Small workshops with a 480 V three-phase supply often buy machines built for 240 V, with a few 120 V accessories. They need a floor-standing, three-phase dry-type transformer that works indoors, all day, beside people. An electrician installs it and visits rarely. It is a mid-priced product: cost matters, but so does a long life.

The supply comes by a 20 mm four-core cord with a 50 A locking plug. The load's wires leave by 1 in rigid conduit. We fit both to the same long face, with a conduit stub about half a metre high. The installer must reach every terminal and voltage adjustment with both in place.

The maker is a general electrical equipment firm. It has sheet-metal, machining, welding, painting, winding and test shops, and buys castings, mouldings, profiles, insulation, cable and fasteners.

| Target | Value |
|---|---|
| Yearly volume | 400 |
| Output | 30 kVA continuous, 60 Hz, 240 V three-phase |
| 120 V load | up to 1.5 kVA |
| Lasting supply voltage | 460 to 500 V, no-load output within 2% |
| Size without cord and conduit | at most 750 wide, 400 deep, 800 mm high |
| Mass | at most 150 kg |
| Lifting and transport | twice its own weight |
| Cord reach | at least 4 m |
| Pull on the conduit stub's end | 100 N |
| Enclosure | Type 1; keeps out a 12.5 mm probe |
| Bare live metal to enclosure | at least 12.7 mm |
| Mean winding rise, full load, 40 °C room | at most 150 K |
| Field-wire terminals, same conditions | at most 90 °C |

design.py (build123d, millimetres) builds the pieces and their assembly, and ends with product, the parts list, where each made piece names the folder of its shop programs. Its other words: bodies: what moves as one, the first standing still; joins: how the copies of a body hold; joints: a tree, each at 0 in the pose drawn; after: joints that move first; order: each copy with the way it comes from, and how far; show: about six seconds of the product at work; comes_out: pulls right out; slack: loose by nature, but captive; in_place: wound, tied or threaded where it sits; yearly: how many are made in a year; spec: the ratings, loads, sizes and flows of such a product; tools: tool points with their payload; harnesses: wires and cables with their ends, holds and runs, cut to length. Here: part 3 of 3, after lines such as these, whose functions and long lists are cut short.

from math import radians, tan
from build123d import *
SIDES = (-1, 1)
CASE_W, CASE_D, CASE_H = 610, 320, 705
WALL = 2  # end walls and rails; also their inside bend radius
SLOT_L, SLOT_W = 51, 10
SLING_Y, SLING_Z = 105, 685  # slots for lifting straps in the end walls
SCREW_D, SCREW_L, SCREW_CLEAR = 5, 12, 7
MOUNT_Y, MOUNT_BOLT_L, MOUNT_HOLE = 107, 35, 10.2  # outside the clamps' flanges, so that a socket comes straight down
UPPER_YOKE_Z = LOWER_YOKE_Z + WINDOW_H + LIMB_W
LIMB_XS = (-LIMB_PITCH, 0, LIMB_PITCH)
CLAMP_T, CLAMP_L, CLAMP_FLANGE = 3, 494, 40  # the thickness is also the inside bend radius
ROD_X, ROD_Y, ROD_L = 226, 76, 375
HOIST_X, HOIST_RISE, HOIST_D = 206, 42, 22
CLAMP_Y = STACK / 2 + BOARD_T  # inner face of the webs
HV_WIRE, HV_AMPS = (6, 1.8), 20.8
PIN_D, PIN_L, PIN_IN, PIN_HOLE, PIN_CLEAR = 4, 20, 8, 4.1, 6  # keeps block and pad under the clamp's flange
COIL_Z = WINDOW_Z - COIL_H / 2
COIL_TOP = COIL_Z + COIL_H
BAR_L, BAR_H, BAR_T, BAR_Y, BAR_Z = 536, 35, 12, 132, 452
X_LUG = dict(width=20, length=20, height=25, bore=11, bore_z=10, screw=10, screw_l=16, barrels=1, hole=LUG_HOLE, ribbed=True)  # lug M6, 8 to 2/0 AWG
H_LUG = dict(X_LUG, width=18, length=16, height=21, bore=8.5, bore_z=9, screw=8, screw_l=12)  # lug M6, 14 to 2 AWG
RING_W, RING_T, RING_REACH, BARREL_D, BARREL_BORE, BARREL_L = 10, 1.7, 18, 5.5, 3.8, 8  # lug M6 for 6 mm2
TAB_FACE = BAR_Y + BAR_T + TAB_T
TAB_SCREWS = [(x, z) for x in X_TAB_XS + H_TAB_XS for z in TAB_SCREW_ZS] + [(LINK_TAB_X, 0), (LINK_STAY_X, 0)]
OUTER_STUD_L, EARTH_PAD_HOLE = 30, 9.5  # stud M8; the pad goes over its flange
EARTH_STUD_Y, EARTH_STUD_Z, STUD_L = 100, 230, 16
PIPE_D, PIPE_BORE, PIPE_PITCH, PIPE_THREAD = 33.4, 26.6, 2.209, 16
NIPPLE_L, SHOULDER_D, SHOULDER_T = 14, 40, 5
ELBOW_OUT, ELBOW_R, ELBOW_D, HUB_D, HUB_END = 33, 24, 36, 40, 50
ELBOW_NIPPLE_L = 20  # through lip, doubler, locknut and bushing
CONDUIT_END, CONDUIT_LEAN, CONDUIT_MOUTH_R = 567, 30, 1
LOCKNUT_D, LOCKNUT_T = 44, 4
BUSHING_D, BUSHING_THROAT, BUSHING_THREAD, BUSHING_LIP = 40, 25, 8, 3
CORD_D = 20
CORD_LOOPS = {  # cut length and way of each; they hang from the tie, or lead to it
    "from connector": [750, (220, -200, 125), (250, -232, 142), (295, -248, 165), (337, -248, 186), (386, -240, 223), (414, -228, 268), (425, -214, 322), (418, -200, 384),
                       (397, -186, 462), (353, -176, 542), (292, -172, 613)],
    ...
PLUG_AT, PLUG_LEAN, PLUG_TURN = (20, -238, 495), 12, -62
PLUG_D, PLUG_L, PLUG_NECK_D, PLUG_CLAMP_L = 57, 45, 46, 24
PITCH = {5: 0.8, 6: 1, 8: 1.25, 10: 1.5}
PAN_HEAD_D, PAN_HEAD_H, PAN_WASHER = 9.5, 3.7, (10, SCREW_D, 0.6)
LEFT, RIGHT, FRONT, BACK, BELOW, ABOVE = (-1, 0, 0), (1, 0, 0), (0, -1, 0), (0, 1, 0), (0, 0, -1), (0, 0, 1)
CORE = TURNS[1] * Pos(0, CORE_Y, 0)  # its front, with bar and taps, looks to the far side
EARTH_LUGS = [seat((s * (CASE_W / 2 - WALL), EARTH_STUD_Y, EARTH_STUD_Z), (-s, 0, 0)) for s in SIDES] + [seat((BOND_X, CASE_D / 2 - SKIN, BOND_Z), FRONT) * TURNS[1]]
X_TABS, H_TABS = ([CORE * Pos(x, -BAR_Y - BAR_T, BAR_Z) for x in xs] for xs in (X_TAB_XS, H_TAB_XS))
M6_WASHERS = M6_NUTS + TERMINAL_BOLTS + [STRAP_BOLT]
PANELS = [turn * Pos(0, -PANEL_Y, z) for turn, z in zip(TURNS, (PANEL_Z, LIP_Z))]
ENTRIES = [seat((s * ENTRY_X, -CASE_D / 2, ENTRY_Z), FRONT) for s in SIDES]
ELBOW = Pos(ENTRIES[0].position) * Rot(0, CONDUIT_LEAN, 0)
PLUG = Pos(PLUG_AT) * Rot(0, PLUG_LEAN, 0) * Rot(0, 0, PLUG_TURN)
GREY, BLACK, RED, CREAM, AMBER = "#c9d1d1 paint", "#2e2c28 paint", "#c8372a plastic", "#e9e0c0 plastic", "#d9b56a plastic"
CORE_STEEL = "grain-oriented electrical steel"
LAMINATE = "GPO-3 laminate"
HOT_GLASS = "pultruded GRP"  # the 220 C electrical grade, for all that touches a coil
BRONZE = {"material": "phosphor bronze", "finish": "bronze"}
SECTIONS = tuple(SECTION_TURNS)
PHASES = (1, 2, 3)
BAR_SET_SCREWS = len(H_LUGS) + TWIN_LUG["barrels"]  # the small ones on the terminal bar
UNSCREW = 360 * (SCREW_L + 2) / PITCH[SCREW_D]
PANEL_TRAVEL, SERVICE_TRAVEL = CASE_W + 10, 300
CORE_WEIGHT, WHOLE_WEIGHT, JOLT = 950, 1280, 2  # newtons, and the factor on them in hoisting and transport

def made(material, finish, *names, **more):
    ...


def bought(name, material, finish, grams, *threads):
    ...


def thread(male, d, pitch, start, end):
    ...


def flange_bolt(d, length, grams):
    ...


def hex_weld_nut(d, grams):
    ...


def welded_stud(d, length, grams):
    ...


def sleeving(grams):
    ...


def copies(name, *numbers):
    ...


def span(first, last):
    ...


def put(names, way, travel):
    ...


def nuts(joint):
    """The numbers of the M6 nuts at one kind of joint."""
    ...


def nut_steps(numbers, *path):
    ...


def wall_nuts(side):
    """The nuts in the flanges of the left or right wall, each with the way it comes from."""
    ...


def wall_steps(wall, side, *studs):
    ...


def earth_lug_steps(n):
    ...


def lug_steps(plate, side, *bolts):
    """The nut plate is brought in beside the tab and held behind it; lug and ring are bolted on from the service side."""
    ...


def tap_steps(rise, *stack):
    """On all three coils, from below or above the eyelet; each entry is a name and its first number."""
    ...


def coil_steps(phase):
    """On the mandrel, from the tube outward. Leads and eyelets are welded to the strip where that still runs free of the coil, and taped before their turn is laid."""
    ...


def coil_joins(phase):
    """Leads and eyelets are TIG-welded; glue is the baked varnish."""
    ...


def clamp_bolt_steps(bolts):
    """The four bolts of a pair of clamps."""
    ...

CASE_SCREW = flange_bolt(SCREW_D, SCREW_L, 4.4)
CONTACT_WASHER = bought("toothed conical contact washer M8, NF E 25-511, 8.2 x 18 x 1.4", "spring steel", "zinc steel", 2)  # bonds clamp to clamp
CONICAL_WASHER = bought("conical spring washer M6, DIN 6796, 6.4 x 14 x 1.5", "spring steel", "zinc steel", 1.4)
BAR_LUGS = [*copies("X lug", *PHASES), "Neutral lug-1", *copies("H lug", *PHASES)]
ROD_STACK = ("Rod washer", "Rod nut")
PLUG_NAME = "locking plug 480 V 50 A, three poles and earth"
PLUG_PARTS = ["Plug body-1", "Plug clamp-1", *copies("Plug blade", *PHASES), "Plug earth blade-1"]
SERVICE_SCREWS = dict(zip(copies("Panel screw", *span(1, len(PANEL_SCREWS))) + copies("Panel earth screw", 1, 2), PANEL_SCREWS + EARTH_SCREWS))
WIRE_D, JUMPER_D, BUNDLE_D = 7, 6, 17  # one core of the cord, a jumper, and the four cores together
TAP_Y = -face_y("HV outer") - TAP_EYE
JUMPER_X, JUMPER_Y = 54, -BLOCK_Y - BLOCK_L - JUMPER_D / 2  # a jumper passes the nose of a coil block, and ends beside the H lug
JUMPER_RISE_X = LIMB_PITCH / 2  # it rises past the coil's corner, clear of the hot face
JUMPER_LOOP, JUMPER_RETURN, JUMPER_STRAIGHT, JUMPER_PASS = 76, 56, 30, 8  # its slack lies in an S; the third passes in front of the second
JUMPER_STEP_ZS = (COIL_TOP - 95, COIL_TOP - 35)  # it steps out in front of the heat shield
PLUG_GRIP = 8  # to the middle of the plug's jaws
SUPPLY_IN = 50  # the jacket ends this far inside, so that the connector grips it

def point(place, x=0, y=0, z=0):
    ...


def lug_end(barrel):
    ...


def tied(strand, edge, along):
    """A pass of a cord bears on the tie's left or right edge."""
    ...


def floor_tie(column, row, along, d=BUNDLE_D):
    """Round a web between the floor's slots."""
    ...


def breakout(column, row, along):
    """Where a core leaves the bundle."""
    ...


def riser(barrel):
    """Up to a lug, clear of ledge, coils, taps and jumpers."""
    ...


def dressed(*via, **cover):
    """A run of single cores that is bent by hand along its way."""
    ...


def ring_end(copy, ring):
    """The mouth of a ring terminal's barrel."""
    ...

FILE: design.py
def jumper(phase):
    """From this coil's tap to the next H tab, in a loop that reaches all five taps; glass tape holds it to a coil block."""
    to = phase % 3 + 1
    x0, x1, x2 = LIMB_XS[phase - 1], LIMB_XS[to - 1] + JUMPER_RISE_X, LIMB_XS[to - 1] + JUMPER_X
    if x1 > x0:
        under, y, z, way, lengths = to, TAP_Y, COIL_Z - 4, 1, (207, 318)
    else:
        under, y, z, way, lengths = 2, TAP_Y - JUMPER_PASS, COIL_Z - 12, -1, (244, 326)
    x, tap = LIMB_XS[under - 1], ring_end(f"HV outer winding-{phase}", phase)
    fall = [(x0 + way * JUMPER_LOOP, y, tap["at"][2]), (x0 + way * JUMPER_RETURN, y, z), (x - way * JUMPER_STRAIGHT, JUMPER_Y, z)]
    rise = [(x1, JUMPER_Y, z), (x1, JUMPER_Y, JUMPER_STEP_ZS[0]), *[(x2, -TAB_FACE - BARREL_D / 2, at) for at in (JUMPER_STEP_ZS[1], COIL_TOP + 2)]]
    fall, rise = ([point(CORE, *at) for at in leg] for leg in (fall, rise))
    return {
        "name": f"Tap jumper {phase}", "after": "Ring terminal-6",
        "ends": {"tap": tap, "tab": ring_end(f"H tab-{to}", 3 + to)},
        "holds": {"block": {"by": "tape", "on": f"Lower block-{2 * under - 1}", "at": point(CORE, x, JUMPER_Y, z), "along": LEFT}},
        "runs": [dressed("tap", lengths[0], *fall, "block", lengths[1], *rise, "tab")],
        "wires": [[f"H{to}", "tap.1", "tab.1", "AWG10 black silicone 600 V", HV_AMPS]],
    }


SUPPLY_CORES = [("H1", "black", 36), ("H2", "red", 36), ("H3", "white", 36), ("PE", "green", 0)]
SUPPLY_HOLDS = {
    "entry": {"by": "Cord connector-1", "at": point(ENTRIES[1]), "along": BACK},
    "t1": tied(0, -1, (1, 0, 0.1)), "t2": tied(1, -1, (1, 0, 0.1)), "t3": tied(2, -1, (1, 0, 0.2)), "t4": tied(3, 1, (1, 0.05, -0.2)),
    "grip": {"by": "Plug clamp-1", "at": point(PLUG, z=-PLUG_GRIP), "along": PLUG.z_axis.direction},
    "f1": floor_tie(1.5, -3, BACK), "f2": floor_tie(1.5, 2, BACK), "y1": breakout(1.5, 3.5, BACK),
    "y2": breakout(0.5, 5.5, LEFT), "f3": floor_tie(-2, 5.5, LEFT, WIRE_D),
}
SUPPLY_CORD = {
    "name": "Supply cord", "after": "Cord tie-1",
    "ends": {
        "plug": {"on": "Plug body-1", "by": "lead", "at": point(PLUG, z=-PLUG_CLAMP_L), "out": PLUG.z_axis.direction},
        "strip": {"by": "strip", "at": point(ENTRIES[1], z=-SUPPLY_IN), "along": BACK},
        **{f"H{n}": lug_end(f"H{n}") for n in PHASES},
        "PE": lug_end("supply earth"),
    },
    "holds": SUPPLY_HOLDS,
    "runs": [
        ["strip", SUPPLY_IN, "entry", *CORD_LOOPS["from connector"], "t1", *CORD_LOOPS["large"], "t2"],
        ["t2", *CORD_LOOPS["middle"], "t3", *CORD_LOOPS["small"], "t4", *CORD_LOOPS["to plug"], "grip", PLUG_CLAMP_L - PLUG_GRIP + 1, "plug"],
        dressed("strip", 175, (188, -90, 116), (150, -98, 94), (112, -92, 64), "f1", 93, "f2", 28, "y1", cover="sleeve"),  # under the core, in the inlet air
        dressed("y1", 362, (104, 112, 66), *riser("H1"), "H1"),
        dressed("y1", 79, (70, 96, 60), "y2"),
        dressed("y2", 352, (-10, 112, 70), *riser("H2"), "H2"),
        dressed("y2", 148, "f3", 353, (-154, 118, 68), *riser("H3"), "H3"),
        dressed("y1", 360, (122, 90, 58), (166, 126, 72), (250, 126, 78), (286, 100, 82), (292, 72, 110), (296, 100, 150), "PE"),  # the earth is the last core to tighten
    ],
    "cables": [{"kind": "4x10 silicone cable 600 V", "d": CORD_D, "from": "plug", "to": "strip",
                "cores": [[net, str(n), str(n), colour, amps] for n, (net, colour, amps) in enumerate(SUPPLY_CORES, 1)]}],
    "wires": [[net, f"strip.{n}", f"{net}.1", f"10 mm2 {colour} silicone 600 V", amps] for n, (net, colour, amps) in enumerate(SUPPLY_CORES, 1)],
}

NEUTRAL_BOND = {
    "name": "Neutral bond", "after": "Earth lock nut-1",
    "ends": {"neutral": lug_end("bond"), "case": lug_end("bond earth")},
    "runs": [dressed("case", 258, *riser("bond"), "neutral")],
    "wires": [["PE>X4", "case.1", "neutral.1", "10 mm2 green silicone 600 V", 0]],
}

product = {
    "name": "Three-phase dry-type transformer, 30 kVA",
    "yearly": 400,
    "pieces": {
        **made("steel DC01", GREY, "Floor pan", "End wall", "Base rail", "Cover", "Access panel", "Service panel"),
        **made("mild steel S235", GREY, "Panel stay", "Panel ledge", "Entry doubler", "Entry gusset"),
        **made("aluminium 5052-H32", "aluminium", "Nameplate"),
        **made("rubber CR", "black rubber", "Isolation pad", "Rubber bush", "Rubber washer"),
        **made("mild steel S235", "zinc steel", "Mount spacer", "X nut plate", "H nut plate"),
        **made(CORE_STEEL, "dark grey steel", "Yoke", "Outer limb", "Centre limb"),
        **made("mild steel S235", BLACK, "Lower clamp", "Upper clamp", "Bar arm"),
        **made("copper ETP", "copper", "Core earth strip"),
        **made("stainless steel 304", "stainless steel", "Earth pad"),
        **made("copper ETP", "copper", "Bonding strap", flexible=True),
        **made(LAMINATE, RED, "Terminal bar"),
        **made("silicone", "#9c4a34 plastic", "Coil pad"),
        **made("aramid paper", AMBER, "Yoke board", "Heat shield"),
        **made("filament-wound GRP", AMBER, "Bolt sleeve"),
        **made(HOT_GLASS, CREAM, "Duct stick", "HV duct stick", "Lower block", "Upper block", "Coil wedge"),
        **made("insulation winding", AMBER, "Coil tube", "Barrier", "LV start collar", "HV start collar", *[f"{section} collar" for section in SECTIONS]),
        **made("aluminium winding", CREAM, *[f"{section} winding" for section in SECTIONS]),
        **made("aluminium 1350", "aluminium", "Finish lead", "Closing lead", "Midpoint lead", "Delta link", "Link tab", "Link stay"),
        **made("aluminium 1350", "aluminium", "X tab", "H tab"),  # bare for welding; they meet only tinned faces, brushed under joint compound
        **made("aluminium 6101-T6", "tin", "X lug", "H lug", "Neutral lug", "Earth lug"),
        **made("aluminium 6061-T6", "aluminium", "Tap eyelet"),  # bare like the tabs
        "Cover screw": CASE_SCREW,
        "Panel screw": CASE_SCREW,
        "Lip screw": CASE_SCREW,
        "Panel earth screw": bought(f"pan head screw M5 x {SCREW_L} with captive toothed washer, zinc plated, DIN 6900-4", "steel, class 4.8", "zinc steel", 3.4,
                                    thread(True, SCREW_D, PITCH[SCREW_D], (0, 0, -1), (0, 0, PAN_WASHER[2] - SCREW_L))),
        "Case nut": hex_weld_nut(SCREW_D, 2),
        "Earth stud": welded_stud(6, STUD_L, 3),
        "Mount washer": bought("large or penny washer ISO7093 M10, 30 x 2.5, zinc steel", "mild steel", "zinc steel", 12.2),
        "Mount lock washer": bought("spring lock washer M10, DIN 127 B, 10.2 x 18.1 x 2.2", "zinc steel", "zinc steel", 2.6),
        "Mount bolt": bought(f"projection weld bolt M10 x {MOUNT_BOLT_L}, unplated", "mild steel S235", "steel", 30, thread(True, 10, PITCH[10], (0, 0, -3), (0, 0, -MOUNT_BOLT_L))),
        "Mount nut": {"bought": "ISO4032 M10"},
        "Clamp bolt": {"bought": "ISO4017 M8x130"},
        "Clamp washer": CONTACT_WASHER,
        "Clamp nut": {"bought": "ISO4032 M8"},
        "Block pin": {"bought": f"ISO2338 {PIN_D}x{PIN_L}"},
        "Tie rod": {"bought": f"ROD M8x{ROD_L}"},
        "Rod washer": CONTACT_WASHER,
        "Rod lock nut": {"bought": "ISO4032 M8"},
        "Rod nut": {"bought": "ISO4032 M8"},
        "Large set screw": {"bought": "ISO4026 M{screw}x{screw_l}".format(**X_LUG), "finish": "zinc steel"},
        "Small set screw": {"bought": "ISO4026 M{screw}x{screw_l}".format(**H_LUG), "finish": "zinc steel"},
        "LV sleeving": sleeving(1.5),
        "Finish sleeving": sleeving(4.5),
        "Closing sleeving": sleeving(2.5),
        "Midpoint sleeving": sleeving(4),
        "HV sleeving": sleeving(1),
        "Ring terminal": bought("bare ring terminal 6 mm2, M6", "copper, tinned", "tin", 2.1),
        "Tab bolt": flange_bolt(6, 20, 8.9),  # locked by the varnish
        "Bar bolt": flange_bolt(6, 30, 10.7),
        "Lug bolt": {"bought": "ISO4017 M6x20"},
        "Tap washer": bought("large washer M6, 18 x 1.6, tinned brass", "brass", "tin", 3),  # one on each side of the ring
        "Tap spring washer": CONICAL_WASHER,
        "Tap nut": {"bought": "ISO4032 M6"},
        "Tap bolt": flange_bolt(6, 25, 9.8),
        "Ear nut": {"bought": "CLINCH M6"},
        "Strap bolt": flange_bolt(6, 16, 8.2),
        "Stud washer": {"bought": "ISO7089 M8"},  # goes over the stud's flange, and keeps the strap from buzzing on the wall
        "Terminal washer": bought("large or penny washer ISO7093 M6, 18 x 1.6, zinc steel", "mild steel", "zinc steel", 2.8),
        "Spring washer": CONICAL_WASHER,
        "Terminal nut": {"bought": "ISO4032 M6"},
        "Earth bolt": welded_stud(8, OUTER_STUD_L, 9.7),
        "Earth washer": {"bought": "ISO7089 M8", **BRONZE},
        "Earth nut": {"bought": "ISO4032 M8", **BRONZE},
        "Earth lock nut": {"bought": "ISO4035 M8", **BRONZE},
        "Elbow": bought("90 degree conduit elbow, 1 in NPT, male to female", "malleable iron", "#8a8a7c paint", 330,
                        thread(True, PIPE_D, PIPE_PITCH, (0, 0, 0), (0, ELBOW_NIPPLE_L, 0)),
                        thread(False, PIPE_D, PIPE_PITCH, (0, -ELBOW_OUT, HUB_END), (0, -ELBOW_OUT, HUB_END - PIPE_THREAD))),
        "Conduit": bought("rigid steel conduit nipple, 1 in NPT x 21 in", "galvanised steel", "#85877a paint", 1340, thread(True, PIPE_D, PIPE_PITCH, (0, 0, 0), (0, 0, PIPE_THREAD))),
        "Cord connector": bought("strain-relief cord connector, 1 in NPT, cord 18 to 21 mm", "PA6", "black plastic", 16, thread(True, PIPE_D, PIPE_PITCH, (0, 0, 0), (0, 0, -NIPPLE_L))),
        "Locknut": bought("conduit locknut, 1 in NPT", "steel", "zinc steel", 16, thread(False, PIPE_D, PIPE_PITCH, (0, 0, 0), (0, 0, LOCKNUT_T))),
        "Conduit bushing": bought("insulating conduit bushing, 1 in NPT, 150 C", "bakelite", "black plastic", 7, thread(False, PIPE_D, PIPE_PITCH, (0, 0, -BUSHING_THREAD), (0, 0, 0))),
        "Cord tie": bought("black nylon cable tie, heat-stabilised, 4.8 wide, tail uncut", "pa66", "black plastic", 2),
        "Plug clamp": bought(PLUG_NAME, "steel", "zinc steel", 70),
        "Plug body": bought(PLUG_NAME, "PA6", "black plastic", 170),
        "Plug blade": bought(PLUG_NAME, "brass", "nickel", 4),
        "Plug earth blade": bought(PLUG_NAME, "brass", "nickel", 6),
    },
    "bodies": {
        "case": ["Floor pan-1"],
        "near panel": ["Access panel-1"],
        "far panel": ["Service panel-1", "Nameplate-1"],
        "plug": PLUG_PARTS,
        **{f"screw {n}": [copy] for n, copy in enumerate(SERVICE_SCREWS, 1)},
    },
    "joins": [
        *[[piece, "Floor pan-1", "weld"] for piece in copies("End wall", 1, 2) + copies("Base rail", 1, 2)],  # spot welds; the walls take the pan's end flanges and both lips
        *[[f"Mount bolt-{n}", f"Base rail-{(n + 1) // 2}", "weld"] for n in span(1, 4)],  # projection welds
        *[[nut, f"End wall-{n}", "weld"] for n, side in enumerate(SIDES, 1) for nut in wall_nuts(side)],  # projection welds
        *[[stay, wall, "weld"] for stay in copies("Panel stay", 1, 2) for wall in copies("End wall", 1, 2)],  # MIG, dressed flush
        ["Panel ledge-1", "Panel stay-1", "weld"], *[[ledge, "Floor pan-1", "weld"] for ledge in copies("Panel ledge", 1, 2)],  # MIG stitches, on the inside
        *[["Entry doubler-1", piece, "weld"] for piece in ("Base rail-2", "Entry gusset-1", "Panel ledge-1")], ["Entry gusset-1", "Base rail-2", "weld"],  # MIG fillets
        ["Earth pad-1", "End wall-1", "weld"],  # TIG fillets
        ["Earth bolt-1", "End wall-1", "weld"],  # stud weld
        *[[f"Earth stud-{n}", sheet, "weld"] for n, sheet in enumerate(("End wall-1", "End wall-2", "Floor pan-1", "End wall-1"), 1)],  # stud welds
        *[[arm, "Upper clamp-1", "weld"] for arm in copies("Bar arm", 1, 2)],  # MIG fillets
        *[join for phase in PHASES for join in coil_joins(phase)],
        ["Finish lead-1", "X tab-2", "weld"], ["Finish lead-2", "X tab-3", "weld"], ["Midpoint lead-1", "X tab-4", "weld"],  # TIG
        ["Closing lead-1", "Link tab-1", "weld"], *[["Delta link-1", piece, "weld"] for piece in ("Closing lead-1", "LV inner winding-1", "Link stay-1")],  # TIG
        *[[f"Yoke board-{n}", f"Yoke-{(n + 1) // 2}", "glue"] for n in span(1, 4)],  # varnish
        *[[f"Bolt sleeve-{n}", f"Clamp bolt-{n}", "glue"] for n in (1, 2)],  # varnish
        *[[f"Block pin-{n}", f"Upper block-{n}", "glue"] for n in span(1, 6)],  # varnish
        ["Ear nut-1", "Lower clamp-1", "press"],
        ["Nameplate-1", "Service panel-1", "glue"],
        ["Cord tie-1", "Cover-1", "linked"],  # closed through two slots
    ],
    "joints": [  # a tap is changed by bolting its jumper to another eyelet; that and the lugs' screws are no joints here
        *[{"name": f"screw {n}", "type": "screw", "on": "case", "moves": f"screw {n}", "at": place.position, "axis": place.z_axis.direction,
           "pitch": PITCH[SCREW_D], "range": [0, UNSCREW], "comes_out": True} for n, place in enumerate(SERVICE_SCREWS.values(), 1)],
        {"name": "near panel", "type": "slide", "on": "case", "moves": "near panel", "at": PANELS[0].position, "axis": LEFT, "range": [-PANEL_TRAVEL, PANEL_TRAVEL],
         "comes_out": True, "after": {f"screw {n}": UNSCREW for n in (1, 2, 6)}},  # sideways, as the conduit stands before it
        {"name": "far panel", "type": "slide", "on": "case", "moves": "far panel", "at": PANELS[1].position, "axis": BACK, "range": [0, SERVICE_TRAVEL],
         "comes_out": True, "after": {f"screw {n}": UNSCREW for n in (3, 4, 5, 7)}},
        {"name": "plug", "type": "ball", "on": "case", "moves": "plug", "at": PLUG_AT, "axis": PLUG.z_axis.direction, "range": [-8, 8], "slack": True},  # it swings as far as its cord lets it
    ],
    "order": [
        *[{"group": f"rail {n}", "steps": [{"put": [f"Base rail-{n}"]}, put(copies("Mount bolt", 2 * n - 1, 2 * n), BELOW, 60)]} for n in (1, 2)],
        {"group": "track", "steps": [{"put": ["Panel stay-1"]}, put(["Panel ledge-1"], BELOW, 30)]},  # stitched in a jig, and straightened
        {"group": "entry seat", "steps": [{"put": ["Entry doubler-1"]}, put(["Entry gusset-1"], BACK, 30)]},
        {"group": "left wall", "steps": [*wall_steps("End wall-1", -1, 1, 4), put(["Earth bolt-1"], LEFT, 35), put(["Earth pad-1"], LEFT, 35)]},
        {"group": "right wall", "steps": wall_steps("End wall-2", 1, 2)},
        {"put": ["Floor pan-1"]},
        put(["Earth stud-3"], FRONT, 30),
        put(["@rail 1"], ABOVE, 120),
        put(["@rail 2"], ABOVE, 120),
        put(["@entry seat"], ABOVE, 120),  # a plug through both holes locates it
        put(["@track"], ABOVE, 30),
        put(["Panel ledge-2"], ABOVE, 30),
        put(["@left wall"], LEFT, 60),
        put(["Panel stay-2"], RIGHT, 60),
        put(["@right wall"], RIGHT, 60),
        put(copies("Lip screw", 1, 2), FRONT, 20),
        put(copies("Lip screw", 3, 4), BACK, 20),
        *[step for n in span(1, len(EARTH_LUGS)) for step in earth_lug_steps(n)],
        put(["Stud washer-1"], RIGHT, 30),
        {"put": ["Bonding strap-1"], "path": [(20, 0, 0), (0, 0, 110), (0, 150, 0)]},
        *nut_steps(nuts("strap"), (20, 0, 0), (0, 0, 60), (0, 150, 0)),
        *[{"group": f"coil {phase}", "steps": coil_steps(phase)} for phase in PHASES],
        {"group": "front clamp", "steps": [{"put": ["Upper clamp-1"]}, put(copies("Bar arm", 1, 2), BACK, 50)]},
        {"group": "earthed clamp", "steps": [{"put": ["Lower clamp-1"]}, put(["Ear nut-1"], RIGHT, 30)]},

        {"group": "core and coils", "steps": [
            {"put": ["Lower clamp-2"]},
            put(["Yoke board-2"], BACK, 20),
            put(["Yoke-1"], BACK, 20),
            put(["Outer limb-1", "Centre limb-1", "Outer limb-2"], ABOVE, 70),  # stacked book by book with the yoke
            put(["Yoke board-1", "Core earth strip-1"], BACK, 20),
            put(["@earthed clamp"], BACK, 20),
            put(copies("Bolt sleeve", 1, 2), BELOW, 40),
            *clamp_bolt_steps(span(1, 4)),
            put(copies("Lower block", *span(1, 6)), ABOVE, 20),
            *[put([f"@coil {phase}"], ABOVE, 300) for phase in PHASES[::-1]],
            put(copies("Coil wedge", *span(1, 6)), ABOVE, 300),
            put(["Yoke-2"], ABOVE, 100),  # laced in book by book
            put(["Yoke board-3", "Yoke board-4"], ABOVE, 100),
            put(copies("Upper block", *span(1, 6)), ABOVE, 120),
            *[put(copies(name, *span(1, 6)), ABOVE, 20) for name in ("Block pin", "Coil pad")],
            put(["@front clamp"], ABOVE, 120),
            put(["Upper clamp-2"], ABOVE, 120),
            put(copies("Rod lock nut", 1, 3, 5, 7), BACK, 60),
            put(copies("Rod lock nut", 2, 4, 6, 8), FRONT, 60),
            put(copies("Tie rod", *span(1, 4)), ABOVE, ROD_L),
            *[{"put": copies(name, *pair), "path": [(0, 0, -20), (0, -s * 50, 0)]} for s, pair in zip(SIDES, ((5, 7), (6, 8))) for name in ROD_STACK],
            *[put(copies(name, *span(1, 4)), ABOVE, 20) for name in ROD_STACK],
            *clamp_bolt_steps(span(5, 8)),
            put(copies("X tab", *PHASES, 4) + copies("H tab", *PHASES), BACK, 30),
            put(["Link tab-1", "Link stay-1"], BACK, 30),
            put(["Delta link-1"], ABOVE, 30),
            put(["Terminal bar-1"], RIGHT, BAR_L + 10),
            put(["Heat shield-1"], RIGHT, BAR_L + 10),
            put(copies("Bar bolt", 1, 2), BACK, 35),
            *[step for s, n in zip(SIDES, nuts("arm")) for step in nut_steps([n], (0, -16, 0), (-s * 40, 0, 0))],
            put(copies("Tab bolt", *span(1, len(TAB_SCREWS))), BACK, 20),
            *[step for n in PHASES for step in lug_steps(f"H nut plate-{n}", 1, len(X_TABS) + n, len(BAR_LUGS) + n)],
            *[step for n, side in enumerate((-1, -1, -1, 1), 1) for step in lug_steps(f"X nut plate-{n}", side, n)],
            put(copies("Large set screw", *PHASES) + copies("Small set screw", *span(1, BAR_SET_SCREWS)), BACK, 20),
            *tap_steps(-27, ("Tap bolt", 1)),
            *tap_steps(16, ("Tap washer", 1)),
            *tap_steps(14, ("Ring terminal", 1), ("Tap washer", 4), ("Tap spring washer", 1), ("Tap nut", 1)),
        ]},
        put(copies("Mount spacer", *span(1, 4)), ABOVE, 40),
        put(copies("Isolation pad", *span(1, 4)), ABOVE, 40),
        put(["@core and coils"], ABOVE, CASE_H),  # the mount bolts lead its feet onto the pads
        *[{"put": copies(name, n), "path": [(0, 0, 30), (-s * 13, -t * 4, 0), (0, 0, 90), (0, -t * 100, 0)]}
          for s, pair in zip(SIDES, ((1, 2), (3, 4))) for t, n in zip(SIDES, pair)
          for name in ("Rubber bush", "Rubber washer", "Mount washer", "Mount lock washer", "Mount nut")],
        *[{"put": [copy], "path": [(-18, 0, 0), (0, 0, 60), (18, 150, 0)]}
          for copy in (f"Terminal washer-{len(M6_WASHERS)}", f"Spring washer-{len(M6_WASHERS)}", "Strap bolt-1")],
        *[put([name], LEFT, 35) for name in ("Earth washer-1", "Earth nut-1", "Earth lock nut-1")],
        put(["Elbow-1", "Cord connector-1"], FRONT, 25),
        {"put": copies("Locknut", 1, 2), "path": [(0, 14, 0), (0, 0, 80)]},
        {"put": ["Conduit bushing-1"], "path": [(0, 8.5, 0), (0, 0, 30), (-18, 0, 0), (0, 0, 50)]},
        put(["Conduit-1"], ELBOW.z_axis.direction, 30),
        put(PLUG_PARTS, FRONT, 30),
        put(["Cover-1"], ABOVE, 200),
        put(copies("Cover screw", *span(1, 4)), ABOVE, 20),
        put(copies("Cover screw", 5, 6), BACK, 15),
        {"put": ["Cord tie-1"], "in_place": "tied"},
        put(["Access panel-1"], LEFT, PANEL_TRAVEL),
        put(["Service panel-1"], BACK, 30),
        put(["Panel screw-1", "Panel screw-2", "Panel earth screw-1"], FRONT, 15),
        put(["Panel screw-3", "Panel screw-4", "Panel screw-5", "Panel earth screw-2", "Nameplate-1"], BACK, 15),
    ],
    "harnesses": [*[jumper(phase) for phase in PHASES], NEUTRAL_BOND, SUPPLY_CORD],
    "show": [
        {"move": {f"screw {n}": UNSCREW for n in span(1, len(SERVICE_SCREWS))}, "seconds": 1},
        {"move": {"far panel": SERVICE_TRAVEL}, "seconds": 1.5},
        {"move": {"near panel": PANEL_TRAVEL}, "seconds": 1.5},
        {"move": {"near panel": 0, "far panel": 0}, "seconds": 1.5},
        {"move": {f"screw {n}": 0 for n in span(1, len(SERVICE_SCREWS))}, "seconds": 1},
    ],
    "spec": {
        "grams": 113000,
        "volts": 480, "amps": 72, "hz": 60, "kva": 30, "ka": 1.43, "bil_kv": 10, "watts_lost": 1290, "cooling": "AN", "ip": 20,
        "swap": {"pull": ABOVE, "grip": "Upper clamp-1", "release": "cord tie, cover, panels, cables, strap bolt and mount nuts", "live": False, "tools": True},  # core and coils
        "loads": [  # on one of four hoisting holes, one of four sling slots, one of two rails, and a tug at the conduit's end
            {"on": "Upper clamp-1", "newtons": JOLT * CORE_WEIGHT / 4, "way": ABOVE, "at": point(CORE, HOIST_X, -CLAMP_Y - CLAMP_T / 2, UPPER_YOKE_Z + HOIST_RISE + HOIST_D / 2)},
            {"on": "End wall-1", "newtons": JOLT * WHOLE_WEIGHT / 4, "way": ABOVE, "at": ((WALL - CASE_W) / 2, SLING_Y, SLING_Z + SLOT_W / 2)},
            {"on": "Base rail-1", "newtons": JOLT * CORE_WEIGHT / 2, "way": BELOW},
            {"on": "Conduit-1", "newtons": 100, "way": FRONT, "at": point(ELBOW, 0, -ELBOW_OUT, CONDUIT_END)},
        ],
        "mates": [*[[lug, "lug M6"] for lug in BAR_LUGS], ["Earth bolt-1", "stud M8"]],
    },
}
